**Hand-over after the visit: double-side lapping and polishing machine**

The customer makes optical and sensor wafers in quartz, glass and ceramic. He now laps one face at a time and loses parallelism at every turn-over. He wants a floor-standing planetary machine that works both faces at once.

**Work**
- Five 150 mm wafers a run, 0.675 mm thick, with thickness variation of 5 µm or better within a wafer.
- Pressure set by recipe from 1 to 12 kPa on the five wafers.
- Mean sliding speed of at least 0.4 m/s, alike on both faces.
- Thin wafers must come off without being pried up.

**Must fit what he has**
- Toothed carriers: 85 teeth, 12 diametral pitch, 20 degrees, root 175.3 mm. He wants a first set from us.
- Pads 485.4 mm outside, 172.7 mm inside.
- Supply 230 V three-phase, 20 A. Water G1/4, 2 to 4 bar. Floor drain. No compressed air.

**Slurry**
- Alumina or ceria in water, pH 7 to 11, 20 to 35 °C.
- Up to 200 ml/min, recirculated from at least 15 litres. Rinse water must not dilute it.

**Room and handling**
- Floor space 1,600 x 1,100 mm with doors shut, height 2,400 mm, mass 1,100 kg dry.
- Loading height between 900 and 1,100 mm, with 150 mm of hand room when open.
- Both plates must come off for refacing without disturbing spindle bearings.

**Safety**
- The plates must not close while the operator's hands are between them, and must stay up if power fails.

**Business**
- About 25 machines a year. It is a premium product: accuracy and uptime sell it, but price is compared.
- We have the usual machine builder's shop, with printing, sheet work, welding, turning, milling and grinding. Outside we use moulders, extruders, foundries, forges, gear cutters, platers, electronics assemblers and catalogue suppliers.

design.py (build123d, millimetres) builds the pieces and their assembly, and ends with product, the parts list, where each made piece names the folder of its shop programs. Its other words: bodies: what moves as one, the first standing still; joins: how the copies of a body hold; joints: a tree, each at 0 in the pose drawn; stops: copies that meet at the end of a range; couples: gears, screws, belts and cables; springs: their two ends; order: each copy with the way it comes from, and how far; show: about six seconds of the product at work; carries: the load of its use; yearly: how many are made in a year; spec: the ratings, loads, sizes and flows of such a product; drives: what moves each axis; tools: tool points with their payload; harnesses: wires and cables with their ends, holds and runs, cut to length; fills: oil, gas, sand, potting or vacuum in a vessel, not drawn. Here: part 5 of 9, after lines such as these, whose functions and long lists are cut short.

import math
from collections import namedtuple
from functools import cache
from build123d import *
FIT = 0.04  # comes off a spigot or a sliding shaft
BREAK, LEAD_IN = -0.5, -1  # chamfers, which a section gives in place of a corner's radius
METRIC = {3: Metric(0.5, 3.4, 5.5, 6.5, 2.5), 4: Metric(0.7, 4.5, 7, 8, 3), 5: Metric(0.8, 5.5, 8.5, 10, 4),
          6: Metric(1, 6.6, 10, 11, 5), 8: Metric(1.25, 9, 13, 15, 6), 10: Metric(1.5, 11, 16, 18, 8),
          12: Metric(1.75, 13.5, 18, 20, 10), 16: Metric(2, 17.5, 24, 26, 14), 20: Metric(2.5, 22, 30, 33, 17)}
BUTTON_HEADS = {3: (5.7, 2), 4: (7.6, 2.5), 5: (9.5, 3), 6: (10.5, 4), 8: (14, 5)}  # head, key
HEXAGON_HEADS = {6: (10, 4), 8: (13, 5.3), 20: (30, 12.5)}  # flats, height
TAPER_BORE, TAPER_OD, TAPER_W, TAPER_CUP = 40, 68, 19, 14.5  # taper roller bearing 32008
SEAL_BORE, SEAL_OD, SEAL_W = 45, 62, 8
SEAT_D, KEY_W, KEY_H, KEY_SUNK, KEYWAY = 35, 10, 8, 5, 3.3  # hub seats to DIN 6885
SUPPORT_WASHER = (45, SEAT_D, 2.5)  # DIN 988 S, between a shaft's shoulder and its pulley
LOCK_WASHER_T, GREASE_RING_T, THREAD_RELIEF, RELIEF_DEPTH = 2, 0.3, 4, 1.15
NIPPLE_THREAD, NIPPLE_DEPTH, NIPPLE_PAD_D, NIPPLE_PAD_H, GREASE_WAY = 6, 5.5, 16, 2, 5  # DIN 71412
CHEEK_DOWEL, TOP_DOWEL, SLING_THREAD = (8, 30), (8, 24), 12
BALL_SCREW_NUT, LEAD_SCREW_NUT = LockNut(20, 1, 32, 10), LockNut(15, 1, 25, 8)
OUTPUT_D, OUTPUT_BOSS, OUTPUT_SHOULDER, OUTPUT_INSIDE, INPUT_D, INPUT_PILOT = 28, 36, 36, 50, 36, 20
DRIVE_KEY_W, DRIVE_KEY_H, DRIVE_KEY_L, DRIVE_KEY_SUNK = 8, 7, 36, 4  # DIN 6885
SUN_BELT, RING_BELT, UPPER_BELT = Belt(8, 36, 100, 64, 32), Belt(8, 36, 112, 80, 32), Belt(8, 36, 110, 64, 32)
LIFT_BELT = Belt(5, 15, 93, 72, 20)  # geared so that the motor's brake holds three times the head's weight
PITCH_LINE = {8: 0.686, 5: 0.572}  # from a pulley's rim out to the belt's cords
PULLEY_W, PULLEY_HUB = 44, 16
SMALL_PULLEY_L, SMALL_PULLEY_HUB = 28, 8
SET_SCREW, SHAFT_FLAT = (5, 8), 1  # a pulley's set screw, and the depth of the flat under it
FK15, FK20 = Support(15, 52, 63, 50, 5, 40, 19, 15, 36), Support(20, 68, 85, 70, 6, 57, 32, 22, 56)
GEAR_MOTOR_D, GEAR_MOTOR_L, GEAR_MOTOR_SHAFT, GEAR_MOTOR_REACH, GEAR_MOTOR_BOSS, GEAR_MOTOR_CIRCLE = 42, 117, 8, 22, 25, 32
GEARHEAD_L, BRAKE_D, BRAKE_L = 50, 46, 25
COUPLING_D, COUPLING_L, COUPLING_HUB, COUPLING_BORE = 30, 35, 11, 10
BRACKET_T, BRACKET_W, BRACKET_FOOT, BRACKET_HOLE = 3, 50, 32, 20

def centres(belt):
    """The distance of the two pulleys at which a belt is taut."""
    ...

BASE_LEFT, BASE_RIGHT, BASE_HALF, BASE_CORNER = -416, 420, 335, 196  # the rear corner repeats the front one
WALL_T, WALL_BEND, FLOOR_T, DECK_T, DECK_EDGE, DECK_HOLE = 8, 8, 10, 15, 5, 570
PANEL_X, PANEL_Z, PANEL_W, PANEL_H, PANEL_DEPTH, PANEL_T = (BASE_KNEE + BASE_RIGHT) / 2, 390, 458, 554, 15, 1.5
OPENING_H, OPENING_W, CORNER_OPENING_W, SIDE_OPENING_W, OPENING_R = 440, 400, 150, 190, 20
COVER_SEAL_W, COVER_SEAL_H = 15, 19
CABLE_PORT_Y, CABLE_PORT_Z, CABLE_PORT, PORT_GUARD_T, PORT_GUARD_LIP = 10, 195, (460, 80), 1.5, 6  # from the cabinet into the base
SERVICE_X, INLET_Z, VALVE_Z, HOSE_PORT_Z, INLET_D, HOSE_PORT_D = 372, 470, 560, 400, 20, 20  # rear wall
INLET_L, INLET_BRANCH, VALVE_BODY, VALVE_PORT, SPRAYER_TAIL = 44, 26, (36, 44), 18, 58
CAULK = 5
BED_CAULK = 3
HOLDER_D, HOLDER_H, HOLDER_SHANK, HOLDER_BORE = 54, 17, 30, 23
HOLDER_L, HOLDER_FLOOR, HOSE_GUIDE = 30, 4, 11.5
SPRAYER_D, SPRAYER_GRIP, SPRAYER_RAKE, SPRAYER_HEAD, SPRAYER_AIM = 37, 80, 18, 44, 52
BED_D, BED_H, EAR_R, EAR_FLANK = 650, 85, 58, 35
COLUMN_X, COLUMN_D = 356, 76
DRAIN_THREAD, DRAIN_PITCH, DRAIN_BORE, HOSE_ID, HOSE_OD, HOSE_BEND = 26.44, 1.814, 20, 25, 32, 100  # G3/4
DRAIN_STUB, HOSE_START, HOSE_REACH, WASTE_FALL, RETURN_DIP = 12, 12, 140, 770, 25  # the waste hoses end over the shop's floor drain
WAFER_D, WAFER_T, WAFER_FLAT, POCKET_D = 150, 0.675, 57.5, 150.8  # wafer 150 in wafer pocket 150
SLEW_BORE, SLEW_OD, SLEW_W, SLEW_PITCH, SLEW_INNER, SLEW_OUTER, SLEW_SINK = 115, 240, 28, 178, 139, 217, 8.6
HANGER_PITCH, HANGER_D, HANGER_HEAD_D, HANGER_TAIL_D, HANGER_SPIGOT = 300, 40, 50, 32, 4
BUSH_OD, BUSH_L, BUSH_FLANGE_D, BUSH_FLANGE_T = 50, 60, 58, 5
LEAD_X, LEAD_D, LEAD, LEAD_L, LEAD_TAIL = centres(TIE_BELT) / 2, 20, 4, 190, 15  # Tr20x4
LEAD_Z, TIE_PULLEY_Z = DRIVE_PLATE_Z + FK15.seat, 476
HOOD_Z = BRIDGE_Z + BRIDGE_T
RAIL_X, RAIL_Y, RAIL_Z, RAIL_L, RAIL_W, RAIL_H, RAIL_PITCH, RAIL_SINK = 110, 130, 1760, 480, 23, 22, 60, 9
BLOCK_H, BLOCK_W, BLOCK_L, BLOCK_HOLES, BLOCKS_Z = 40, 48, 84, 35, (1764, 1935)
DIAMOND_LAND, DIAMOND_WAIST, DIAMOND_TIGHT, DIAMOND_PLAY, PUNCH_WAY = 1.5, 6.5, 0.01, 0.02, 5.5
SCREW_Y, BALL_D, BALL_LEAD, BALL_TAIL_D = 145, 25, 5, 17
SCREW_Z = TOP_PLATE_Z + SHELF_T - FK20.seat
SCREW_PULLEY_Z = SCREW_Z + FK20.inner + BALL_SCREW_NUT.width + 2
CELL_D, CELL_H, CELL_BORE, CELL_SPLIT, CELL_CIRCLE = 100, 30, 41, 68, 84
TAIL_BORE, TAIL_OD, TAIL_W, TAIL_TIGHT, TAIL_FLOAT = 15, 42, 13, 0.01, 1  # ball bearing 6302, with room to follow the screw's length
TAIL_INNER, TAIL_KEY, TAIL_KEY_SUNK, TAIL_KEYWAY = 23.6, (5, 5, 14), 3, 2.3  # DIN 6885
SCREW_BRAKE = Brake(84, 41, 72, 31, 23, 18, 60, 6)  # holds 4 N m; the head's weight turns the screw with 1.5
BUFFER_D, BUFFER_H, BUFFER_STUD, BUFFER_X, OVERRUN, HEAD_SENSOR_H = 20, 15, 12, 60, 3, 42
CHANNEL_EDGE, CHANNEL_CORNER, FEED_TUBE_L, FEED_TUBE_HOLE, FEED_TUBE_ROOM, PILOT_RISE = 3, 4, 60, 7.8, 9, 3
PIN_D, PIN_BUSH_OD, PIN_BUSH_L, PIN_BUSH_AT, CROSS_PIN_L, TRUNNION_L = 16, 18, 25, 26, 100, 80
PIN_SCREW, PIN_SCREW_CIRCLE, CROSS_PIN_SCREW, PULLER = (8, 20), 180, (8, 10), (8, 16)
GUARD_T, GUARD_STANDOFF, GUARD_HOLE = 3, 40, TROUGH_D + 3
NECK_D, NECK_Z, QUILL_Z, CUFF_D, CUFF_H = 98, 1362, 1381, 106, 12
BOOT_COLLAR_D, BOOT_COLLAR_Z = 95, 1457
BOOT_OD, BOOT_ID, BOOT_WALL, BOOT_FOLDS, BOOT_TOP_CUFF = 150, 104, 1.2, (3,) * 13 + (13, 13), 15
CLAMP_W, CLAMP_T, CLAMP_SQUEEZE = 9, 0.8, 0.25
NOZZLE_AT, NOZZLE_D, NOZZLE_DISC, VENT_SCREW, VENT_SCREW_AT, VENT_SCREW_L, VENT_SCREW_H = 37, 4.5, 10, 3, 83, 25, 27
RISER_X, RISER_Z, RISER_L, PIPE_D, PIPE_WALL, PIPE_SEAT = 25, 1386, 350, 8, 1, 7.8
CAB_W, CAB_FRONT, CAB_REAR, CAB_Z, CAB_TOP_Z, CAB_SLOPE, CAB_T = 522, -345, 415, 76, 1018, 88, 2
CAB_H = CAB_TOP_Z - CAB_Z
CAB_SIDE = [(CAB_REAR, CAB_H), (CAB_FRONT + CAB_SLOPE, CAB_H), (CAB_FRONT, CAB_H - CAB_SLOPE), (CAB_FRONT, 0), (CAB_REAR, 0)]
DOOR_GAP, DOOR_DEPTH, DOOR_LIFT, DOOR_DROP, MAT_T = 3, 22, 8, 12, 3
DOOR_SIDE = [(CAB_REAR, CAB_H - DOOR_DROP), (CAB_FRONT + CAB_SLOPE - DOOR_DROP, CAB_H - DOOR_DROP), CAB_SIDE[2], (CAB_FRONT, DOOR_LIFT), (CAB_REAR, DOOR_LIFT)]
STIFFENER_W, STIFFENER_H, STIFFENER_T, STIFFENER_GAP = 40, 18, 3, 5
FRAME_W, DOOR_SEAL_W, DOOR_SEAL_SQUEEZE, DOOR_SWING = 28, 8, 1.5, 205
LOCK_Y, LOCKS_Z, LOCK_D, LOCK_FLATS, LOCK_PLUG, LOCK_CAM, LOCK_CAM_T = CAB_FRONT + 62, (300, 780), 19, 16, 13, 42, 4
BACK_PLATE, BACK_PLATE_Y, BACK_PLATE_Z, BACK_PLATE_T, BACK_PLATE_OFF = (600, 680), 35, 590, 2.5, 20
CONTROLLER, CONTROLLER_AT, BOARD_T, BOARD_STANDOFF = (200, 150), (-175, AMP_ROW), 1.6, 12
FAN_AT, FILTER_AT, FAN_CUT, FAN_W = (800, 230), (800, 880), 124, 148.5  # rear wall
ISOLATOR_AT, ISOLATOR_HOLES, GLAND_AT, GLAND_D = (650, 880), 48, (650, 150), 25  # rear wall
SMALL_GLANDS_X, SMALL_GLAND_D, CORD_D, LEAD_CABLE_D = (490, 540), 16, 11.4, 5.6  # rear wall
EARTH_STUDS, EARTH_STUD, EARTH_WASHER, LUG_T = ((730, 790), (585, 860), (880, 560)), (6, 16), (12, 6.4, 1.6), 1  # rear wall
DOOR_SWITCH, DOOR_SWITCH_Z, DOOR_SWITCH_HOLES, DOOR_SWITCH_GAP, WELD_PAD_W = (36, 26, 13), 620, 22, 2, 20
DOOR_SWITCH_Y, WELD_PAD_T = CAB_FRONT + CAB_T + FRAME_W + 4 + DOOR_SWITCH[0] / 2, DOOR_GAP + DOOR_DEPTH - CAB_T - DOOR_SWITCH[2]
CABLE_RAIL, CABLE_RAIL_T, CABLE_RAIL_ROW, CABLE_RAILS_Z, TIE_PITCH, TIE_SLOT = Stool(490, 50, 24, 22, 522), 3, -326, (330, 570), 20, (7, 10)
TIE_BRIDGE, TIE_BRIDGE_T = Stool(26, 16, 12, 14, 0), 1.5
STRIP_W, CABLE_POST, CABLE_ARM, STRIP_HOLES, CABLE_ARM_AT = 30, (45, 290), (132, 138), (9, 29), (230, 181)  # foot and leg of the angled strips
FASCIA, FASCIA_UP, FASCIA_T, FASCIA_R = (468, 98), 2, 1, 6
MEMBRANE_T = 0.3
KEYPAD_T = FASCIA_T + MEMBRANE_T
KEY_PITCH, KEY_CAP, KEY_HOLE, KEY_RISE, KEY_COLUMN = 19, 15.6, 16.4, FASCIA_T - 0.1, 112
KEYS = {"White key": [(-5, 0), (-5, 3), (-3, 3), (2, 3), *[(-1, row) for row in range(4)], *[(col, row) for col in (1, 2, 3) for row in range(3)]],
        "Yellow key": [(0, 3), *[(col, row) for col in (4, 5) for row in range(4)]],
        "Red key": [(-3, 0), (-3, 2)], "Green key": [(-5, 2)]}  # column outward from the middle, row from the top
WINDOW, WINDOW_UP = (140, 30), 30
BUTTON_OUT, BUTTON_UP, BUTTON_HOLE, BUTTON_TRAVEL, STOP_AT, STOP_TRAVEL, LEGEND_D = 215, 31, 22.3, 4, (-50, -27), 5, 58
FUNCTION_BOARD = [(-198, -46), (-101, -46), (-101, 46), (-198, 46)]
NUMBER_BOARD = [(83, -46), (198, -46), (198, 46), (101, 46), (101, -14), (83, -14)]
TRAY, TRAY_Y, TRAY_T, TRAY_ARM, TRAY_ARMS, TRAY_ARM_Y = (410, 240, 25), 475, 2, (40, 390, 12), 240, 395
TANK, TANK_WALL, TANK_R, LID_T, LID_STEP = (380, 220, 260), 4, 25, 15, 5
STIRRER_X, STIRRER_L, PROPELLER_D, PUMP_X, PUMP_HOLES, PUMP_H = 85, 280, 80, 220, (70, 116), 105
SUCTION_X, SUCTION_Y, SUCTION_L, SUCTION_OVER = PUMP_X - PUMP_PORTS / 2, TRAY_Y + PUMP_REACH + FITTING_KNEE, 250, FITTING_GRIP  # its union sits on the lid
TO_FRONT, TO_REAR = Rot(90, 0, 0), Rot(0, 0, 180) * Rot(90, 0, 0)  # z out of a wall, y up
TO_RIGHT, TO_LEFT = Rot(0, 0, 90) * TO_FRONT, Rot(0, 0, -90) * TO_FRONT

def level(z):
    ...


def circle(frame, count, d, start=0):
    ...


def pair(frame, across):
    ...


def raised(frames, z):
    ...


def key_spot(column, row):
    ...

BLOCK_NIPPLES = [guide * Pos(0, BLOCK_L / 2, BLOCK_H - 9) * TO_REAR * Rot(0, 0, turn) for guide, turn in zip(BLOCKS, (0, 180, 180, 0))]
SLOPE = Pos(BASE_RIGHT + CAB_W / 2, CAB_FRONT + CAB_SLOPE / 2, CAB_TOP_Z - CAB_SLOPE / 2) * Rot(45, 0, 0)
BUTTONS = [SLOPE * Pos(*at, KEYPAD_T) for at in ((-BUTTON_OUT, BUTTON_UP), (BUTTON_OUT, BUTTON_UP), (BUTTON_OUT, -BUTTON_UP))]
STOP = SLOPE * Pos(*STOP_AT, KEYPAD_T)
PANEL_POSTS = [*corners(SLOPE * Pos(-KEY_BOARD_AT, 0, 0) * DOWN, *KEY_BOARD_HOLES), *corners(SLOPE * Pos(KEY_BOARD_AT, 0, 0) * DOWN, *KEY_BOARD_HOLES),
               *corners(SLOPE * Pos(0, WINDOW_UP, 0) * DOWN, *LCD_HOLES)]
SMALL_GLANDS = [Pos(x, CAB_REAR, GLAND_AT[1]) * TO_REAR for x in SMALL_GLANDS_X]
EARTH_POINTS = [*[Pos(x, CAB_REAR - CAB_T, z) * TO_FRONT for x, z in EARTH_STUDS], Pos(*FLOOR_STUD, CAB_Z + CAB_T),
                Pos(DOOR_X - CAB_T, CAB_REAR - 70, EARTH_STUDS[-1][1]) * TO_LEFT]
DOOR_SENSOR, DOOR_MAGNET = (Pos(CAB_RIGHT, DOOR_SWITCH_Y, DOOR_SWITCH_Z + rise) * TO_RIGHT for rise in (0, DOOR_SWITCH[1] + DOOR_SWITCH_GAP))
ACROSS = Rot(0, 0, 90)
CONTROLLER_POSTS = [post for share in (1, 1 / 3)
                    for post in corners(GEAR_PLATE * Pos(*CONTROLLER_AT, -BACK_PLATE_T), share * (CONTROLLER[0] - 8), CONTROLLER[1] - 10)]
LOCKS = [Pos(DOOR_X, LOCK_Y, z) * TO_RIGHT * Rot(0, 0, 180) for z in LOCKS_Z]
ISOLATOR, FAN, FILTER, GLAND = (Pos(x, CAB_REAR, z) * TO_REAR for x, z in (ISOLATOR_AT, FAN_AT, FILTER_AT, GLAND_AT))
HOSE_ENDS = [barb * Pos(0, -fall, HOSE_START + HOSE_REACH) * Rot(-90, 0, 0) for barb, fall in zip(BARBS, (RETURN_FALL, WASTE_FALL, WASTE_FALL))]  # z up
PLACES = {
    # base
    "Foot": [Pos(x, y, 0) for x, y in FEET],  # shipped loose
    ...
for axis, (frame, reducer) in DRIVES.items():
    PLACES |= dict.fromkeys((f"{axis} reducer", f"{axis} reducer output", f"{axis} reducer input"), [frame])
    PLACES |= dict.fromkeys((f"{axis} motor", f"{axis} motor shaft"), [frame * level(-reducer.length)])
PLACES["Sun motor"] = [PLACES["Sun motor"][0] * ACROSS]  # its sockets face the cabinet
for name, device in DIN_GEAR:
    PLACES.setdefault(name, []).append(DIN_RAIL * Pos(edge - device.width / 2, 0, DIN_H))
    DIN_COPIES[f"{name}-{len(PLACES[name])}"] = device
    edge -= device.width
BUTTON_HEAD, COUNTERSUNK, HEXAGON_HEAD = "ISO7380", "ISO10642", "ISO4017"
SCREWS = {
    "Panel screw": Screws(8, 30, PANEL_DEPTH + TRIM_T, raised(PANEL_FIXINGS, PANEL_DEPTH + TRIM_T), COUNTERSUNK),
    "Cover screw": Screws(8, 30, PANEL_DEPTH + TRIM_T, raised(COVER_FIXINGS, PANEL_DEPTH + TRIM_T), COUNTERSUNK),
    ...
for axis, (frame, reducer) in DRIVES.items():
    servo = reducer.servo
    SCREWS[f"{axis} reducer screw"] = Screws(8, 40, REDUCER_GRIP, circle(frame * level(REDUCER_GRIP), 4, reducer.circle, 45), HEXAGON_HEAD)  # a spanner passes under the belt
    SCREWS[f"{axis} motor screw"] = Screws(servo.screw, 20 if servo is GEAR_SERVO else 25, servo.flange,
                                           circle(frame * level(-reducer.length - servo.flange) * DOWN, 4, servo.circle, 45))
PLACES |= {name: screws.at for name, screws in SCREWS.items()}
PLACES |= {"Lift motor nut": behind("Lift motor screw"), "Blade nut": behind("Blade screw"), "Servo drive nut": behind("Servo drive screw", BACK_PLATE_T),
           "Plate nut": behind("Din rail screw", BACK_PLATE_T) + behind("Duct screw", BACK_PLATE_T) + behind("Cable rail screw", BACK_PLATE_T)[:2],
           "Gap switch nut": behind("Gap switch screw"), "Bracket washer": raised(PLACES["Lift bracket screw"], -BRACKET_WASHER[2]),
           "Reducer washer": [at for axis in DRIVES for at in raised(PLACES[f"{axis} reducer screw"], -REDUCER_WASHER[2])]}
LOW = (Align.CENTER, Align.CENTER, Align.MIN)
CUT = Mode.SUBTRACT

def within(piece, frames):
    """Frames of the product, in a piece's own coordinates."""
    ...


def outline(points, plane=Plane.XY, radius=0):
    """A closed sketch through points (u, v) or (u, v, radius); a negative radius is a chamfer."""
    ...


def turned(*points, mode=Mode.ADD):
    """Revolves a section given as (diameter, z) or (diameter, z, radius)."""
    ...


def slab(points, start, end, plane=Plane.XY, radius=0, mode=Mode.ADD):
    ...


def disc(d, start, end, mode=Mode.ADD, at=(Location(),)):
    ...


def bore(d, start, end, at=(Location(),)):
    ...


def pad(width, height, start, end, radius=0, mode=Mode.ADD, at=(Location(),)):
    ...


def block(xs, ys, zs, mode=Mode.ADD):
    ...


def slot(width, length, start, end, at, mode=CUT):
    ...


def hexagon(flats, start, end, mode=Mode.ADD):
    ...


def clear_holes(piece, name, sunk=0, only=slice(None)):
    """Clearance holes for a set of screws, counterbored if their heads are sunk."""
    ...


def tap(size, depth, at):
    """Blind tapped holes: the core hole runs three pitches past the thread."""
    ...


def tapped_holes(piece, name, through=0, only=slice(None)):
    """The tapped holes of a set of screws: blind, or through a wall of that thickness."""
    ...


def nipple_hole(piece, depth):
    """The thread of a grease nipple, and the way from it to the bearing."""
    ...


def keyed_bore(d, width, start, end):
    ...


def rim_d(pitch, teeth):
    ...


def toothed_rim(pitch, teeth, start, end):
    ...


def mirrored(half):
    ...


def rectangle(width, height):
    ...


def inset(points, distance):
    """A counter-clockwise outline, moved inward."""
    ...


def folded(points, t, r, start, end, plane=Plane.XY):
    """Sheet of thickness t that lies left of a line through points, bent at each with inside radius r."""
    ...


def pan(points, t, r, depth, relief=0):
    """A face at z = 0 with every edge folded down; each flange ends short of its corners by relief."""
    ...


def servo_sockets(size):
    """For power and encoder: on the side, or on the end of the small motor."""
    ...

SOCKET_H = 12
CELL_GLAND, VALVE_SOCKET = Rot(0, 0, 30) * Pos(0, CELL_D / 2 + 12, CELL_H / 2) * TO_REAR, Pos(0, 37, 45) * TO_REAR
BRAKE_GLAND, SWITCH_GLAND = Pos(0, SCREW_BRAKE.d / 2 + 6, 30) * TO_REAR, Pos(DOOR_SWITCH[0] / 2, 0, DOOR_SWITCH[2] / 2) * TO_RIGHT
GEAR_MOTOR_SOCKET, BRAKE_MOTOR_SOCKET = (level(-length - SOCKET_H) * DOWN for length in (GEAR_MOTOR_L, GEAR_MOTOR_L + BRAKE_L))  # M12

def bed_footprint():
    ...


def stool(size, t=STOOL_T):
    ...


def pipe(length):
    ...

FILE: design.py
# ================================================================ Made pieces: cabinet
def panel_cutouts(piece, start, end):
    (face,) = within(piece, [SLOPE])
    pad(KEY_HOLE, KEY_HOLE, start, end, 1, CUT, [face * key_spot(*spot) for spots in KEYS.values() for spot in spots])
    pad(*WINDOW, start, end, 2, CUT, [face * Pos(0, WINDOW_UP, 0)])
    bore(BUTTON_HOLE, start, end, within(piece, raised([*BUTTONS, STOP], -KEYPAD_T)))


def make_cabinet_shell():
    """Top, control slope and front."""
    with BuildPart() as shell:
        folded(CAB_SIDE[:4], CAB_T, CAB_T, 0, CAB_W, Plane.YZ)
        panel_cutouts("Cabinet shell", -CAB_T - 1, 1)
        bore(4.2, -1, CAB_T + 1, within("Cabinet shell", PANEL_POSTS))  # for clinch standoffs M3
    return shell.part


def make_cabinet_back():
    """Floor and rear wall."""
    with BuildPart() as back:
        folded([(CAB_FRONT + CAB_T, 0), (CAB_REAR, 0), (CAB_REAR, CAB_H - CAB_T)], CAB_T, CAB_T, 0, CAB_W, Plane.YZ)
        pad(FAN_CUT, FAN_CUT, -CAB_T, 0, mode=CUT, at=within("Cabinet back", [FAN, FILTER]))
        bore(GLAND_D + 0.5, -CAB_T, 0, within("Cabinet back", [GLAND]))
        bore(SMALL_GLAND_D + 0.5, -CAB_T, 0, within("Cabinet back", SMALL_GLANDS))
        bore(EARTH_STUD[0], -CAB_T, 0, within("Cabinet back", EARTH_POINTS[:-1]))
        bore(12, -CAB_T, 0, within("Cabinet back", [ISOLATOR]))
        clear_holes("Cabinet back", "Isolator screw")
    return back.part


def cabinet_end():
    """Fills the opening that shell and back leave at either side."""
    slab([(*corner, radius) for corner, radius in zip(inset(CAB_SIDE, CAB_T), (0, CAB_T, CAB_T, 0, CAB_T))], 0, CAB_T)


def make_cabinet_side():
    with BuildPart() as side:
        cabinet_end()
        pad(*CABLE_PORT, 0, CAB_T, OPENING_R, CUT, [Pos(CABLE_PORT_Y, CABLE_PORT_Z - CAB_Z, 0)])
        clear_holes("Cabinet side", "Cabinet screw")
    return side.part


def stiffener(span):
    """A channel that is welded on by its web."""
    half, reach = STIFFENER_W / 2, span / 2 - STIFFENER_GAP
    folded([(-half, STIFFENER_H), (-half, 0), (half, 0), (half, STIFFENER_H)], STIFFENER_T, STIFFENER_T, -reach, reach, Plane.YZ)


def make_side_stiffener():
    """Leads the cabinet's weight from its front and rear walls to the screws that it hangs on."""
    with BuildPart() as channel:
        stiffener(CAB_REAR - CAB_FRONT)
        clear_holes("Side stiffener", "Cabinet screw", only=slice(2))
    return channel.part


def make_top_stiffener():
    """The cabinet's top serves as a bench for the work and the dressing gears."""
    with BuildPart() as channel:
        stiffener(CAB_W)
    return channel.part


def make_door_frame():
    with BuildPart() as frame:
        cabinet_end()
        slab(inset(CAB_SIDE, CAB_T + FRAME_W), 0, CAB_T, radius=10, mode=CUT)
        pad(DOOR_SWITCH[0] + 16, DOOR_SWITCH[1], -CAB_T, 0, 3, at=within("Door frame", [DOOR_SENSOR * Pos(-7, 0, 0)]))  # lug for the door switch
        bore(5.4, -CAB_T, 0, within("Door frame", PLACES["Door switch nut"]))  # for clinch nuts M4
    return frame.part


def make_door():
    with BuildPart() as door:
        pan(DOOR_SIDE, CAB_T, CAB_T, DOOR_DEPTH, relief=CAB_T / 2)
        with BuildSketch(*within("Door", LOCKS)):
            Circle(LOCK_D / 2 + 0.1)
            Rectangle(2 * LOCK_D, LOCK_FLATS + 0.2, mode=Mode.INTERSECT)
        extrude(amount=-CAB_T, mode=CUT)
        bore(EARTH_STUD[0], -CAB_T, 0, within("Door", EARTH_POINTS[-1:]))
    return door.part


def make_weld_pad():
    """Carries the safety switch's magnet inside the door."""
    with BuildPart() as weld_pad:
        Box(DOOR_SWITCH[0], WELD_PAD_W, WELD_PAD_T, align=LOW)
        tapped_holes("Weld pad", "Magnet screw", through=WELD_PAD_T)
    return weld_pad.part


def make_top_mat():
    with BuildPart() as mat:
        pad(CAB_W - 2, CAB_REAR - CAB_FRONT - CAB_SLOPE - 4, 0, MAT_T, 3)
    return mat.part


def make_fascia():
    with BuildPart() as fascia:
        pad(*FASCIA, 0, FASCIA_T, FASCIA_R, at=[Pos(0, FASCIA_UP, 0)])
        panel_cutouts("Fascia", -1, FASCIA_T + 1)
    return fascia.part


def make_keypad_membrane():
    """One unbroken film seals keys and window; the keys are pressed through it, and the buttons' bezels clamp it."""
    with BuildPart() as film:
        pad(*FASCIA, 0, MEMBRANE_T, FASCIA_R, at=[Pos(0, FASCIA_UP, 0)])
        bore(BUTTON_HOLE, -1, 1, within("Keypad membrane", [*BUTTONS, STOP]))
    return film.part


def make_display_window():
    with BuildPart() as window:
        pad(WINDOW[0] - 0.2, WINDOW[1] - 0.2, 0, CAB_T + FASCIA_T, 2)
    return window.part


def make_plate_boss():
    thread = SCREWS["Mounting screw"].size
    with BuildPart() as boss:
        turned((thread, 0), (2 * thread, 0), (2 * thread, BACK_PLATE_OFF, BREAK), (thread, BACK_PLATE_OFF))
    return boss.part


def make_mounting_plate():
    with BuildPart() as plate:
        pad(*BACK_PLATE, 0, BACK_PLATE_T, 5)
        clear_holes("Mounting plate", "Mounting screw")
        bore(4.2, 0, BACK_PLATE_T, within("Mounting plate", CONTROLLER_POSTS))  # for clinch standoffs M3
        bore(5.4, -BACK_PLATE_T, 0, within("Mounting plate", PLACES["Servo drive nut"]))  # for clinch nuts M4
        bore(6.4, -BACK_PLATE_T, 0, within("Mounting plate", PLACES["Plate nut"]))  # for clinch nuts M5
    return plate.part


def make_controller_board():
    with BuildPart() as board:
        pad(*CONTROLLER, 0, BOARD_T)
        clear_holes("Controller board", "Controller screw")
    return board.part


def make_function_board():
    with BuildPart() as board:
        slab(FUNCTION_BOARD, 0, BOARD_T)
        clear_holes("Function board", "Board screw", only=slice(4))
    return board.part


def make_number_board():
    with BuildPart() as board:
        slab(NUMBER_BOARD, 0, BOARD_T)
        clear_holes("Number board", "Board screw", only=slice(4, 8))
    return board.part


# ================================================================ Made pieces: what holds the cables
def make_cable_rail():
    with BuildPart() as rail:
        stool(CABLE_RAIL, CABLE_RAIL_T)
        slot(*TIE_SLOT, 0, CABLE_RAIL.height,
             [Pos(side * x, 0, 0) * ACROSS for x in range(TIE_PITCH // 2, CABLE_RAIL.span // 2 - 10, TIE_PITCH) for side in (-1, 1)])
        clear_holes("Cable rail", "Cable rail screw", only=slice(2))
    return rail.part


def make_tie_bridge():
    with BuildPart() as bridge:
        stool(TIE_BRIDGE, TIE_BRIDGE_T)
    return bridge.part


def angled_strip(foot, leg):
    folded([(0, leg), (0, 0), (foot, 0)], BRACKET_T, BRACKET_T, -STRIP_W / 2, STRIP_W / 2, Plane.XZ)
    bore(METRIC[6].clear, 0, BRACKET_T, [Pos(foot - x, 0, 0) for x in STRIP_HOLES])
    slot(4, 8, 0, BRACKET_T, [at * ACROSS for z in range(leg - 15, 40, -50) for at in pair(level(z) * TO_RIGHT, STRIP_W / 2)])  # for cable ties


def make_cable_post():
    with BuildPart() as post:
        angled_strip(*CABLE_POST)
    return post.part


def make_cable_arm():
    """Hangs from the motor shelf, and carries the moving end of the upper motor's cable loop."""
    with BuildPart() as arm:
        angled_strip(*CABLE_ARM)
    return arm.part


# ================================================================ Made pieces: slurry unit
def make_tank_tray():
    with BuildPart() as tray:
        pan(rectangle(*TRAY[:2]), TRAY_T, TRAY_T, TRAY[2])
    return tray.part


def make_tray_arm():
    with BuildPart() as arm:
        Box(*TRAY_ARM, align=LOW)
        tapped_holes("Tray arm", "Tray screw", through=TRAY_ARM[2], only=slice(0, 4, 2))
    return arm.part


def make_tank_lid():
    inside = 2 * TANK_WALL + 1
    with BuildPart() as lid:
        pad(TANK[0] + 6, TANK[1] + 6, LID_STEP, LID_T, TANK_R + 3)
        pad(TANK[0] - inside, TANK[1] - inside, 0, LID_STEP, TANK_R - inside / 2)
        for d, x, y in ((COUPLING_BORE + 2, STIRRER_X, TRAY_Y), (PIPE_SEAT, SUCTION_X, SUCTION_Y)):
            bore(d, 0, LID_T, [Pos(x - PANEL_X, y - TRAY_Y, 0)])
        bore(HOSE_OD + 2, 0, RETURN_DIP, within("Tank lid", HOSE_ENDS[:1]))
        tapped_holes("Tank lid", "Gear bracket screw", through=LID_T, only=slice(2, 4))
        tapped_holes("Tank lid", "Pump screw", through=LID_T)
    return lid.part


def make_suction_pipe():
    with BuildPart() as suction:
        pipe(SUCTION_L)
    return suction.part


# ================================================================ Bought: fasteners and seals
@cache
def make_screw(standard, size, length):
    with BuildPart() as screw:
        tip = [(0, -length), (size - 1, -length), (size, 0.5 - length)]
        if standard == COUNTERSUNK:
            turned(*tip, (size, -0.62 * size), (2.24 * size, 0), (0, 0))
            hexagon(BUTTON_HEADS[size][1], -0.4 * size, 0, CUT)
        elif standard == BUTTON_HEAD:
            head, key = BUTTON_HEADS[size]
            turned(*tip, (size, 0), (head, 0), (head, 0.55 * size, 0.45 * size), (0, 0.55 * size))
            hexagon(key, 0.2 * size, size, CUT)
        elif standard == HEXAGON_HEAD:
            flats, height = HEXAGON_HEADS[size]
            turned(*tip, (size, 0), (0, 0))
            hexagon(flats, 0, height)
        else:
            head = METRIC[size].head
            turned(*tip, (size, 0), (head, 0), (head, 0.9 * size), (head - 0.2 * size, size), (0, size))
            hexagon(METRIC[size].key, 0.45 * size, size, CUT)
    return screw.part


def make_set_screw(size, length):
    with BuildPart() as screw:
        disc(size, -length, 0)
        hexagon(size / 2, -0.6 * size, 0, CUT)
    return screw.part


def make_vent_screw():
    with BuildPart() as screw:
        turned((0, -VENT_SCREW_L), (3, -VENT_SCREW_L), (3, 0), (7, 0), (7, 2), (16, 2), (16, 6, 1), (0, 6))
    return screw.part


def make_nut(thread, flats, height):
    with BuildPart() as nut:
        hexagon(flats, 0, height)
        bore(thread, 0, height)
    return nut.part


def make_insert_nut(thread, flats, height, overall):
    """A nylon ring in its collar locks it."""
    with BuildPart() as nut:
        hexagon(flats, 0, height)
        turned((0, height), (flats - 0.5, height), (0.8 * flats, overall), (0, overall))
        bore(thread, 0, overall)
    return nut.part


def make_lock_nut(size):
    with BuildPart() as nut:
        turned((size.thread, 0), (size.od - 6, 0), (size.od, 3), (size.od, size.width), (size.thread, size.width))
        with PolarLocations(size.od / 2, 3, 60):
            Box(4, size.od / 10, 3 * size.width, mode=CUT)
    return nut.part


def make_sleeve(outside, inside, length):
    """A plain bush, standoff or washer."""
    with BuildPart() as sleeve:
        disc(outside, 0, length)
        bore(inside, 0, length)
    return sleeve.part


def make_dowel(d, length):
    with BuildPart() as pin:
        turned((0, 0), (d, 0, BREAK), (d, length, BREAK), (0, length))
    return pin.part


def make_diamond_pin():
    """Its head bears only on two lands, across the line to the cheek's round dowel, so that the holes' distance may stray."""
    d, length = CHEEK_DOWEL
    shank, head = d + DIAMOND_TIGHT, d - DIAMOND_PLAY
    with BuildPart() as pin:
        turned((0, 0), (shank, 0, BREAK), (shank, length / 2), (head, length / 2), (head, length, BREAK), (0, length))
        for side in (-1, 1):
            land, waist = side * DIAMOND_LAND / 2, side * DIAMOND_WAIST / 2
            slab([(-d / 2, land), (0, waist), (d / 2, land), (d / 2, side * d), (-d / 2, side * d)], length / 2, length, mode=CUT)
    return pin.part


def make_trunnion_pin():
    with BuildPart() as pin:
        add(make_dowel(PIN_D, TRUNNION_L))
        tap(*PULLER, [level(TRUNNION_L)])
    return pin.part


def make_stud(d, length):
    with BuildPart() as stud:
        turned((0, 0), (d, 0), (d, length, BREAK), (0, length))
    return stud.part


def make_clinch_nut(thread, shank, body):
    with BuildPart() as nut:
        turned((thread, -0.9), (shank, -0.9), (shank, 0), (body, 0), (body, 2), (thread, 2))
    return nut.part


def make_guard_standoff():
    with BuildPart() as standoff:
        hexagon(8, 0, GUARD_STANDOFF)
        disc(5, -8, 0)
        bore(5, GUARD_STANDOFF - 10, GUARD_STANDOFF)
    return standoff.part


def make_key(width, height, length):
    with BuildPart() as key:
        slot(width, length, 0, height, [Location()], Mode.ADD)
    return key.part


def make_shaft_seal():
    with BuildPart() as seal:
        turned((SEAL_BORE + 2, 0), (SEAL_OD, 0), (SEAL_OD, SEAL_W), (SEAL_OD - 4, SEAL_W), (SEAL_OD - 4, 2), (SEAL_BORE + 6, 2),
               (SEAL_BORE + 4, SEAL_W - 1), (SEAL_BORE, SEAL_W - 2), (SEAL_BORE, SEAL_W - 3))
    return seal.part


def make_column_caulk():
    with BuildPart() as bead:
        turned((COLUMN_D - FIT, 0), (COLUMN_D + 2 * CAULK, 0), (COLUMN_D - FIT, CAULK))
    return bead.part


def make_bed_caulk():
    """Keeps wash water from creeping under the bed; at the cabinet it runs into the deck's bead."""
    with BuildPart() as bead:
        with BuildSketch():
            add(bed_footprint())
            offset(amount=BED_CAULK)
        extrude(amount=BED_CAULK)
        chamfer(bead.edges().group_by(Axis.Z)[-1], BED_CAULK - 0.5)
        extrude(bed_footprint(), BED_CAULK, mode=CUT)
        block((BASE_RIGHT - CAULK, BASE_RIGHT), (-EAR_R, EAR_R), (0, BED_CAULK), CUT)
    return bead.part


def make_deck_caulk():
    with BuildPart() as bead:
        slab([(0, 0), (0, CAULK), (-CAULK, 0)], DECK_EDGE - BASE_HALF, BASE_HALF - DECK_EDGE, Plane.XZ)
    return bead.part


def make_door_seal():
    """Sticks on the frame; drawn free, before the door's flange squeezes it."""
    with BuildPart() as seal:
        slab(DOOR_SIDE, 0, DOOR_GAP + DOOR_SEAL_SQUEEZE, radius=2 * CAB_T)
        slab(inset(DOOR_SIDE, DOOR_SEAL_W), 0, DOOR_DEPTH, radius=3, mode=CUT)
    return seal.part


def make_cover_seal(width):
    """Sticks in a cover, round a service opening; drawn free, before the base's wall squeezes it."""
    back = PANEL_DEPTH - PANEL_T
    with BuildPart() as seal:
        pad(width + 2 * COVER_SEAL_W, OPENING_H + 2 * COVER_SEAL_W, back - COVER_SEAL_H, back, OPENING_R + COVER_SEAL_W)
        pad(width, OPENING_H, back - COVER_SEAL_H, back, OPENING_R, CUT)
    return seal.part


def make_boot():
    """Its lower folds lie shut while the head is up."""
    inner, outer, z = [(CUFF_D, 0), (CUFF_D, CUFF_H + BOOT_WALL)], [(CUFF_D + 2 * BOOT_WALL, 0), (CUFF_D + 2 * BOOT_WALL, CUFF_H)], CUFF_H
    for k, pitch in enumerate(BOOT_FOLDS, 1):
        inner.append((BOOT_OD - 2 * BOOT_WALL, z + pitch / 2))
        outer += [(BOOT_OD, z + pitch / 2 - BOOT_WALL), (BOOT_OD, z + pitch / 2 + BOOT_WALL)]
        z += pitch
        if k < len(BOOT_FOLDS):
            inner += [(BOOT_ID, z - BOOT_WALL), (BOOT_ID, z + BOOT_WALL)]
            outer.append((BOOT_ID + 2 * BOOT_WALL, z))
    inner += [(BOOT_COLLAR_D, z - BOOT_WALL), (BOOT_COLLAR_D, z + BOOT_TOP_CUFF)]
    outer += [(BOOT_COLLAR_D + 2 * BOOT_WALL, z), (BOOT_COLLAR_D + 2 * BOOT_WALL, z + BOOT_TOP_CUFF)]
    with BuildPart() as boot:
        turned(*outer, *reversed(inner))
    return boot.part


def make_hose_clamp(hose):
    d = hose - 2 * CLAMP_SQUEEZE
    with BuildPart() as clamp:
        disc(d + 2 * CLAMP_T, 0, CLAMP_W)
        block((-9, 9), (d / 2 - 2, d / 2 + 8), (0, CLAMP_W))
        disc(6, 9, 14, at=[Pos(0, d / 2 + 4.5, CLAMP_W / 2) * TO_RIGHT])
        bore(d, 0, CLAMP_W)
    return clamp.part


def make_buffer():
    with BuildPart() as buffer:
        turned((0, -BUFFER_STUD), (6, -BUFFER_STUD), (6, 0), (BUFFER_D, 0), (BUFFER_D, BUFFER_H, 2), (0, BUFFER_H))
    return buffer.part


def make_hose_grommet():
    with BuildPart() as grommet:
        turned((11, 2), (26, 2), (26, 0), (HOSE_PORT_D, 0), (HOSE_PORT_D, -WALL_T), (24, -WALL_T), (22, -WALL_T - 2), (11, -WALL_T - 2))
    return grommet.part


# ================================================================ Bought: bearings, guides and screws
def make_grease_nipple(angled):
    flats, body, foot, head = (9, 12.5, 4.5, level(8) * Rot(0, 90, 0)) if angled else (7, 3, 0, level(3))
    with BuildPart() as nipple:
        turned((0, 0), (NIPPLE_THREAD, 0), (NIPPLE_THREAD, -NIPPLE_DEPTH, -0.6), (0, -NIPPLE_DEPTH))
        with BuildSketch():
            RegularPolygon(flats / 2, 6, major_radius=False, rotation=30)
        extrude(amount=body)
        bead = [(r, foot + z) for r, z in ((3, 0), (2.45, 1.4), (2.45, 2.8), (3.25, 3.8), (3.25, 4.9), (1.6, 7.5), (0, 7.5))]
        revolve(outline([(0, 0), *[(3, 0)] * angled, *bead], Plane(head * TO_FRONT)), head.z_axis)
        bore(2, foot + 7, foot + 8, [head])
        with Locations(head * level(foot + 6.6)):
            Sphere(0.9)
        bore(2.5, -NIPPLE_DEPTH, head.position.Z)
    return nipple.part


def make_grease_ring():
    """Clamped on the cone; its rim runs on the cup's face."""
    t, reach = GREASE_RING_T, TAPER_W - TAPER_CUP - 0.05
    with BuildPart() as ring:
        turned((TAPER_BORE + 0.2, 0), (60, 0), (66, -reach), (66 + 3 * t, -reach), (60 + t, t), (TAPER_BORE + 0.2, t))
    return ring.part


def make_taper_cup():
    with BuildPart() as cup:
        turned((57, 0), (TAPER_OD, 0, 1), (TAPER_OD, TAPER_CUP), (64, TAPER_CUP))
    return cup.part


def make_taper_cone():
    """The inner ring with the room that its rollers sweep."""
    with BuildPart() as cone:
        turned((TAPER_BORE, 0), (49, 0), (49, 1), (57.4, 1), (63.9, TAPER_CUP), (54, TAPER_W - 2), (54, TAPER_W), (TAPER_BORE, TAPER_W, 1))
    return cone.part


def make_ring_bearing_outer_ring():
    with BuildPart() as ring:
        turned((SLEW_PITCH + 0.1, 0), (SLEW_OD, 0), (SLEW_OD, SLEW_W), (SLEW_PITCH + 0.1, SLEW_W),
               (SLEW_PITCH + 0.1, SLEW_W / 2 + 7), (SLEW_PITCH + 14.1, SLEW_W / 2), (SLEW_PITCH + 0.1, SLEW_W / 2 - 7))
        clear_holes("Ring bearing outer ring", "Ring bearing screw", sunk=SLEW_SINK)
        nipple_hole("Ring bearing outer ring", (SLEW_OD - SLEW_PITCH) / 2)
    return ring.part


def make_ring_bearing_inner_ring():
    with BuildPart() as ring:
        turned((SLEW_BORE, 0, LEAD_IN), (SLEW_PITCH, 0), (SLEW_PITCH, SLEW_W / 2 - 7), (SLEW_PITCH + 14, SLEW_W / 2), (SLEW_PITCH, SLEW_W / 2 + 7),
               (SLEW_PITCH, SLEW_W), (SLEW_BORE, SLEW_W, LEAD_IN))
        bore(8, 0, SLEW_W, circle(Location(), 12, SLEW_INNER))
    return ring.part


def make_tail_bearing_outer_ring():
    with BuildPart() as ring:
        turned((35, 0), (TAIL_OD, 0), (TAIL_OD, TAIL_W), (35, TAIL_W), (35, TAIL_W - 0.3),
               (TAIL_INNER + 0.1, TAIL_W - 0.3), (TAIL_INNER + 0.1, 0.3), (35, 0.3))
    return ring.part


def make_guide_bush():
    with BuildPart() as bush:
        turned((HANGER_D, 0), (BUSH_FLANGE_D, 0), (BUSH_FLANGE_D, -BUSH_FLANGE_T), (BUSH_OD, -BUSH_FLANGE_T), (BUSH_OD, -BUSH_L), (HANGER_D, -BUSH_L))
    return bush.part


def rail_section(play):
    flank, waist = RAIL_W / 2 + play, 8.3 + play
    return mirrored([(flank, -play), (flank, 10), (waist, 13), (waist, 15), (flank, 17.5), (flank, RAIL_H - 1 + play), (flank - 1, RAIL_H + play)])


def make_guide_rail():
    with BuildPart() as rail:
        slab(rail_section(0), -RAIL_L / 2, RAIL_L / 2, Plane.XZ)
        clear_holes("Guide rail", "Rail screw", sunk=RAIL_SINK, only=slice(RAIL_L // RAIL_PITCH))
    return rail.part


def make_guide_block():
    with BuildPart() as guide:
        pad(BLOCK_W, 58, 5.5, BLOCK_H)
        pad(BLOCK_W - 1.5, BLOCK_L, 5.5, BLOCK_H - 2)
        slab(rail_section(0.05), -BLOCK_L, BLOCK_L, Plane.XZ, mode=CUT)
        tapped_holes("Guide block", "Block screw", through=8, only=slice(4))
        bore(NIPPLE_THREAD, -NIPPLE_DEPTH - 2, 0, within("Guide block", BLOCK_NIPPLES[:1]))
    return guide.part


def make_support(size):
    with BuildPart() as housing:
        disc(size.flange_d, -size.seat - size.flange, -size.seat)
        pad(size.square, size.square, -size.seat - size.flange, -size.seat, mode=Mode.INTERSECT)
        disc(size.pilot, -size.seat, -2)
        bore(METRIC[size.screw].clear, -size.inner, -size.seat, circle(Location(), 4, size.circle, 45))
        bore(1.4 * size.bore + 3.1, -size.inner, 0)
        bore(1.4 * size.bore + 9.1, 7.95 - size.inner, -7.95)
    return housing.part


def make_support_bearing(size):
    with BuildPart() as rings:
        disc(1.4 * size.bore + 3, -size.inner, 0)
        disc(1.4 * size.bore + 9, 8 - size.inner, -8)
        bore(size.bore, -size.inner, 0)
    return rings.part


def shaft_flat(d, start, end):
    block((-d, d), (d / 2 - SHAFT_FLAT, d), (start, end), CUT)


def make_ball_screw():
    length, journal = SCREW_Z - HOOD_Z, SCREW_PULLEY_Z - SCREW_Z
    with BuildPart() as screw:
        disc(BALL_D, 0, length - SCREW_BRAKE.hub_l)
        disc(FK20.bore, -journal, 0)
        disc(BALL_TAIL_D, -journal - SMALL_PULLEY_L, -journal)
        disc(TAIL_BORE, length - SCREW_BRAKE.hub_l, length + TAIL_W)
        slot(TAIL_KEY[0], TAIL_KEY[2], 0, TAIL_KEY[1], within("Ball screw", PLACES["Brake key"]))
        shaft_flat(BALL_TAIL_D, -journal - SMALL_PULLEY_L, -journal)
    return screw.part


def make_lead_screw():
    journal, seat = FK15.inner + LEAD_SCREW_NUT.width + 2, TIE_PULLEY_Z - LEAD_Z
    with BuildPart() as screw:
        disc(LEAD_D, 0, LEAD_L)
        disc(FK15.bore, -journal, 0)
        disc(COUPLING_BORE, -journal - LEAD_TAIL, -journal)
        shaft_flat(LEAD_D, seat, seat + SMALL_PULLEY_HUB)
    return screw.part


def make_flange_nut(piece, size):
    with BuildPart() as nut:
        disc(size.flange_d, -size.flange, 0)
        disc(size.body, 0, size.length - size.flange)
        bore(size.bore + 0.4, -size.flange, size.length)
        bore(METRIC[6].clear, -size.flange, 0, [Rot(0, 0, a) * Pos(size.circle / 2, 0, 0) for a in size.holes])
        nipple_hole(piece, size.flange_d / 2)
    return nut.part

def make_load_cell():
    """The ball nut pushes on its inner ring, and the carriage lies on its outer ring."""
    with BuildPart() as cell:
        turned((CELL_BORE, 0), (CELL_SPLIT - 4, 0), (CELL_SPLIT - 4, 2), (CELL_D, 2), (CELL_D, CELL_H), (CELL_SPLIT, CELL_H),
               (CELL_SPLIT, CELL_H - 2), (CELL_BORE, CELL_H - 2))
        disc(12, -14, 0, at=[CELL_GLAND])
        tapped_holes("Load cell", "Cell screw", through=13)
        tapped_holes("Load cell", "Ball nut screw", through=13)
    return cell.part


# ================================================================ Bought: motors, reducers and belts
def make_servo(size):
    cover = 0.3 * size.encoder
    with BuildPart() as motor:
        pad(size.square, size.square, cover - size.length, 0)
        chamfer(motor.edges().filter_by(Axis.Z), 0.06 * size.square)
        bore(2 * METRIC[size.screw].clear, -size.length, -size.flange, circle(Location(), 4, size.circle, 45))
        bore(METRIC[size.screw].clear, -size.flange, 0, circle(Location(), 4, size.circle, 45))
        disc(size.encoder, -size.length, cover - size.length)
        disc(size.spigot, 0, size.spigot_h)
        for d, socket in zip((17, 12), servo_sockets(size)):  # M17 and M12
            disc(d, -SOCKET_H, 0, at=[socket])
        bore(size.shaft + 0.2, -0.8 * size.length, size.spigot_h)
    return motor.part


def make_servo_shaft(size):
    with BuildPart() as shaft:
        disc(size.shaft, -0.75 * size.length, size.reach)
        shaft_flat(size.shaft, size.spigot_h + 1, size.reach)
    return shaft.part


def make_reducer(size):
    servo = size.servo
    with BuildPart() as case:
        pad(size.square, size.square, -16, 0, 10)
        disc(size.nose, 0, OUTPUT_SHOULDER - 2)
        disc(size.square - 6, 16 - size.length, -16)
        pad(servo.square + 6, servo.square + 6, -size.length, 16 - size.length, 8)
        bore(OUTPUT_BOSS + 0.1, -size.length, OUTPUT_SHOULDER)
        bore(servo.spigot, -size.length, servo.spigot_h + 1 - size.length)
        bore(8, -16, 0, circle(Location(), 4, size.circle, 45))
        bore(servo.screw, -size.length, 15 - size.length, circle(Location(), 4, servo.circle, 45))
    return case.part


def make_reducer_output():
    end = OUTPUT_SHOULDER + PULLEY_W - 2
    with BuildPart() as shaft:
        disc(OUTPUT_BOSS, -OUTPUT_INSIDE, OUTPUT_SHOULDER)
        disc(OUTPUT_D, OUTPUT_SHOULDER, end)
        slot(DRIVE_KEY_W, DRIVE_KEY_L, 0, DRIVE_KEY_H, within("Sun reducer output", PLACES["Drive key"][:1]))
        bore(10, end - 22, end)
        bore(INPUT_PILOT + 0.1, -OUTPUT_INSIDE, INPUT_PILOT - OUTPUT_INSIDE)
    return shaft.part


def make_reducer_input(size):
    mouth = size.servo.spigot_h + 2 - size.length
    with BuildPart() as hub:
        disc(INPUT_D, mouth, -OUTPUT_INSIDE - 1)
        disc(INPUT_PILOT, -OUTPUT_INSIDE - 1, INPUT_PILOT - OUTPUT_INSIDE - 1)
        with BuildSketch(Plane.XY.offset(mouth)):
            Circle(size.servo.shaft / 2)
            with Locations((0, size.servo.shaft - SHAFT_FLAT)):
                Rectangle(size.servo.shaft, size.servo.shaft, mode=CUT)
        extrude(amount=size.servo.reach, mode=CUT)
    return hub.part


def make_gear_motor(braked):
    with BuildPart() as motor:
        disc(GEAR_MOTOR_D, -GEARHEAD_L, 0)
        disc(GEAR_MOTOR_D - 1, -GEAR_MOTOR_L, -GEARHEAD_L)
        disc(GEAR_MOTOR_BOSS, 0, 2.5)
        if braked:
            disc(BRAKE_D, -GEAR_MOTOR_L - BRAKE_L, -GEAR_MOTOR_L)
        disc(12, -SOCKET_H, 0, at=[BRAKE_MOTOR_SOCKET if braked else GEAR_MOTOR_SOCKET])
        bore(GEAR_MOTOR_SHAFT + 0.1, -20, 3)
        bore(4, -8, 0, circle(Location(), 4, GEAR_MOTOR_CIRCLE, 45))
    return motor.part


def make_gear_motor_shaft():
    with BuildPart() as shaft:
        disc(GEAR_MOTOR_SHAFT, -19.9, GEAR_MOTOR_REACH)
        shaft_flat(GEAR_MOTOR_SHAFT, GEAR_MOTOR_REACH - 16, GEAR_MOTOR_REACH)
    return shaft.part


def make_screw_brake():
    """Friction flange, armature and magnet: springs clamp the rotor until the coil is fed."""
    size = SCREW_BRAKE
    flange, armature = (size.hub_l - size.rotor_t) / 2 - 0.1, (size.hub_l + size.rotor_t) / 2 + 0.1
    with BuildPart() as brake:
        turned((TAIL_OD + 2, 0), (size.d, 0), (size.d, size.height, LEAD_IN), (size.bore, size.height), (size.bore, armature),
               (size.rotor + 2, armature), (size.rotor + 2, flange), (TAIL_OD + 2, flange))
        disc(10, -8, 0, at=[BRAKE_GLAND])
        clear_holes("Screw brake", "Brake screw")
    return brake.part


def make_screw_brake_rotor():
    size = SCREW_BRAKE
    with BuildPart() as rotor:
        disc(size.hub, 0, size.hub_l)
        disc(size.rotor, (size.hub_l - size.rotor_t) / 2, (size.hub_l + size.rotor_t) / 2)
        bore(TAIL_BORE, 0, size.hub_l)
        block((0, TAIL_BORE / 2 + TAIL_KEYWAY), (-TAIL_KEY[0] / 2, TAIL_KEY[0] / 2), (0, size.hub_l), CUT)
    return rotor.part


def make_stirrer_coupling():
    """One slit sleeve that clamps both shafts, so that the motor's bearings carry the stirrer."""
    screws = [Pos(COUPLING_D / 3, 3, z) * TO_REAR for z in (COUPLING_HUB / 2, COUPLING_L - COUPLING_HUB)]
    with BuildPart() as coupling:
        turned((GEAR_MOTOR_SHAFT, 0), (COUPLING_D, 0, BREAK), (COUPLING_D, COUPLING_L, BREAK), (COUPLING_BORE, COUPLING_L),
               (COUPLING_BORE, COUPLING_HUB), (GEAR_MOTOR_SHAFT, COUPLING_HUB))
        block((0, COUPLING_D), (-0.5, 0.5), (0, COUPLING_L), CUT)
        bore(METRIC[4].counterbore, 0, COUPLING_D, screws)
        with Locations(*screws):
            add(make_screw("ISO4762", 4, 10))
    return coupling.part


def make_coupling():
    with BuildPart() as coupling:
        turned((GEAR_MOTOR_SHAFT, 0), (COUPLING_D, 0), (COUPLING_D, COUPLING_HUB), (COUPLING_D - 1, COUPLING_HUB), (COUPLING_D - 1, COUPLING_L - COUPLING_HUB),
               (COUPLING_D, COUPLING_L - COUPLING_HUB), (COUPLING_D, COUPLING_L), (COUPLING_BORE, COUPLING_L),
               (COUPLING_BORE, COUPLING_HUB), (GEAR_MOTOR_SHAFT, COUPLING_HUB))
    return coupling.part


def make_drive_pulley():
    with BuildPart() as pulley:
        toothed_rim(SUN_BELT.pitch, SUN_BELT.small, 2, PULLEY_W - 2)
        for z in (0, PULLEY_W - 2):
            disc(rim_d(SUN_BELT.pitch, SUN_BELT.small) + 8, z, z + 2)
        keyed_bore(OUTPUT_D, DRIVE_KEY_W, 0, PULLEY_W)
    return pulley.part


def make_shaft_pulley():
    length, hub = PULLEY_HUB + PULLEY_W, 66
    with BuildPart() as pulley:
        toothed_rim(SUN_BELT.pitch, SUN_BELT.large, PULLEY_HUB, length)
        for z in (PULLEY_HUB, length - 14):
            bore(rim_d(SUN_BELT.pitch, SUN_BELT.large) - 24, z, z + 14)
        disc(hub, SUPPORT_WASHER[2], length)
        keyed_bore(SEAT_D, KEY_W, SUPPORT_WASHER[2], length)
    return pulley.part


def make_small_pulley(teeth, hole):
    with BuildPart() as pulley:
        toothed_rim(LIFT_BELT.pitch, teeth, SMALL_PULLEY_HUB + 1.5, SMALL_PULLEY_L - 1.5)
        for z in (SMALL_PULLEY_HUB, SMALL_PULLEY_L - 1.5):
            disc(rim_d(LIFT_BELT.pitch, teeth) + 5, z, z + 1.5)
        disc(hole + 19, 0, SMALL_PULLEY_HUB)
        bore(hole, 0, SMALL_PULLEY_L)
        bore(5, 0, hole + 10, [level(SMALL_PULLEY_HUB / 2) * TO_REAR])
    return pulley.part


def make_belt(belt):
    """Round the large pulley at the origin and the small one on +x."""
    apart, large, small = centres(belt), belt.large * belt.pitch / (2 * math.pi), belt.small * belt.pitch / (2 * math.pi)
    lean = math.asin((large - small) / apart)
    wrap, half = large * (math.pi / 2 + lean), belt.teeth * belt.pitch / 2
    land, back = -PITCH_LINE[belt.pitch], 0.2 * belt.pitch

    def spot(s, out):
        """s along the cords from the far side of the large pulley, and out from them."""
        s, side = (abs(s), math.copysign(1, s)) if s <= half else (2 * half - s, -1)
        if s < wrap:
            return -(large + out) * math.cos(s / large), side * (large + out) * math.sin(s / large)
        if s < wrap + apart * math.cos(lean):
            return (large + out) * math.sin(lean) + (s - wrap) * math.cos(lean), side * ((large + out) * math.cos(lean) - (s - wrap) * math.sin(lean))
        return apart + (small + out) * math.cos((half - s) / small), side * (small + out) * math.sin((half - s) / small)

    root, inside = 0.29 * belt.pitch, []
    for s in (k * belt.pitch for k in range(belt.teeth)):
        inside += [Edge.make_three_point_arc(spot(s - root, land), spot(s, land - 0.41 * belt.pitch), spot(s + root, land)),
                   Edge.make_line(spot(s + root, land), spot(s + belt.pitch - root, land))]
    leave = wrap + apart * math.cos(lean)
    with BuildPart() as band:
        with BuildLine() as outside:
            ThreePointArc(spot(-wrap, back), spot(0, back), spot(wrap, back))
            Line(spot(wrap, back), spot(leave, back))
            ThreePointArc(spot(leave, back), spot(half, back), spot(-leave, back))
            Line(spot(-leave, back), spot(-wrap, back))
        extrude(Face(outside.wire(), [Wire(inside)]).moved(level(-belt.width / 2)), belt.width, dir=(0, 0, 1))
    return band.part


# ================================================================ Bought: water, slurry and the work
def make_wafer():
    with BuildPart() as wafer:
        disc(WAFER_D, 0, WAFER_T)
        block((-WAFER_D, WAFER_D), (math.sqrt(WAFER_D ** 2 - WAFER_FLAT ** 2) / 2, WAFER_D), (0, WAFER_T), CUT)
    return wafer.part


def make_feed_tube():
    """Soft: it seals in trough and plate, and bends in the subplate's wider hole where these two are out of line."""
    with BuildPart() as tube:
        pipe(FEED_TUBE_L)
    return tube.part


def make_sprayer_holder():
    with BuildPart() as holder:
        turned((HOSE_GUIDE, -HOLDER_L, 1.5), (HOLDER_SHANK, -HOLDER_L), (HOLDER_SHANK, 0), (HOLDER_D, 0), (HOLDER_D, 3), (HOLDER_D - 12, 11),
               (SPRAYER_D, HOLDER_H), (HOLDER_BORE, HOLDER_H), (HOLDER_BORE, HOLDER_FLOOR - HOLDER_L), (HOSE_GUIDE, HOLDER_FLOOR - HOLDER_L, 1.5))
    return holder.part


def make_sprayer():
    knee = Pos(-SPRAYER_GRIP * math.sin(math.radians(SPRAYER_RAKE)), 0, SPRAYER_GRIP * math.cos(math.radians(SPRAYER_RAKE)))
    head = knee * Rot(0, SPRAYER_AIM, 0)
    with BuildPart() as sprayer:
        disc(SPRAYER_D - 1, SPRAYER_HEAD - 15, SPRAYER_HEAD, at=[head])
        fillet(sprayer.edges().filter_by(GeomType.CIRCLE).sort_by(Axis.Z)[-1], 5)
        disc(SPRAYER_D - 4, 0, SPRAYER_HEAD - 14, at=[head])
        bore(18, SPRAYER_HEAD - 1.5, SPRAYER_HEAD, [head])
        with Locations(knee * Rot(90, 0, 0)):
            Sphere(SPRAYER_D / 2 + 1.5)
        with BuildSketch():
            Circle(SPRAYER_D / 2 - 1)
        with BuildSketch(knee):
            Circle(SPRAYER_D / 2 + 1)
        loft()
        disc(HOLDER_BORE - 0.6, -40, 0)
        disc(10, -SPRAYER_TAIL, -40)
        slab([(-14, 80), (-2, 78), (23, 22, 1.5), (18, 20, 1.5), (0, 60), (-14, 60)], -7, 7, Plane.XZ)  # lever
    return sprayer.part


def make_water_inlet():
    """Bulkhead union, G1/4 outside, with two push-in outlets inside."""
    with BuildPart() as inlet:
        hexagon(24, 0, 14)
        disc(INLET_D, -22, 0)
        disc(18, -INLET_L, -22)
        bore(13.16, 2, 14)
        bore(6, -INLET_L, 2)
        bore(5, 0, 10, [level(-INLET_BRANCH) * TO_REAR])
    return inlet.part
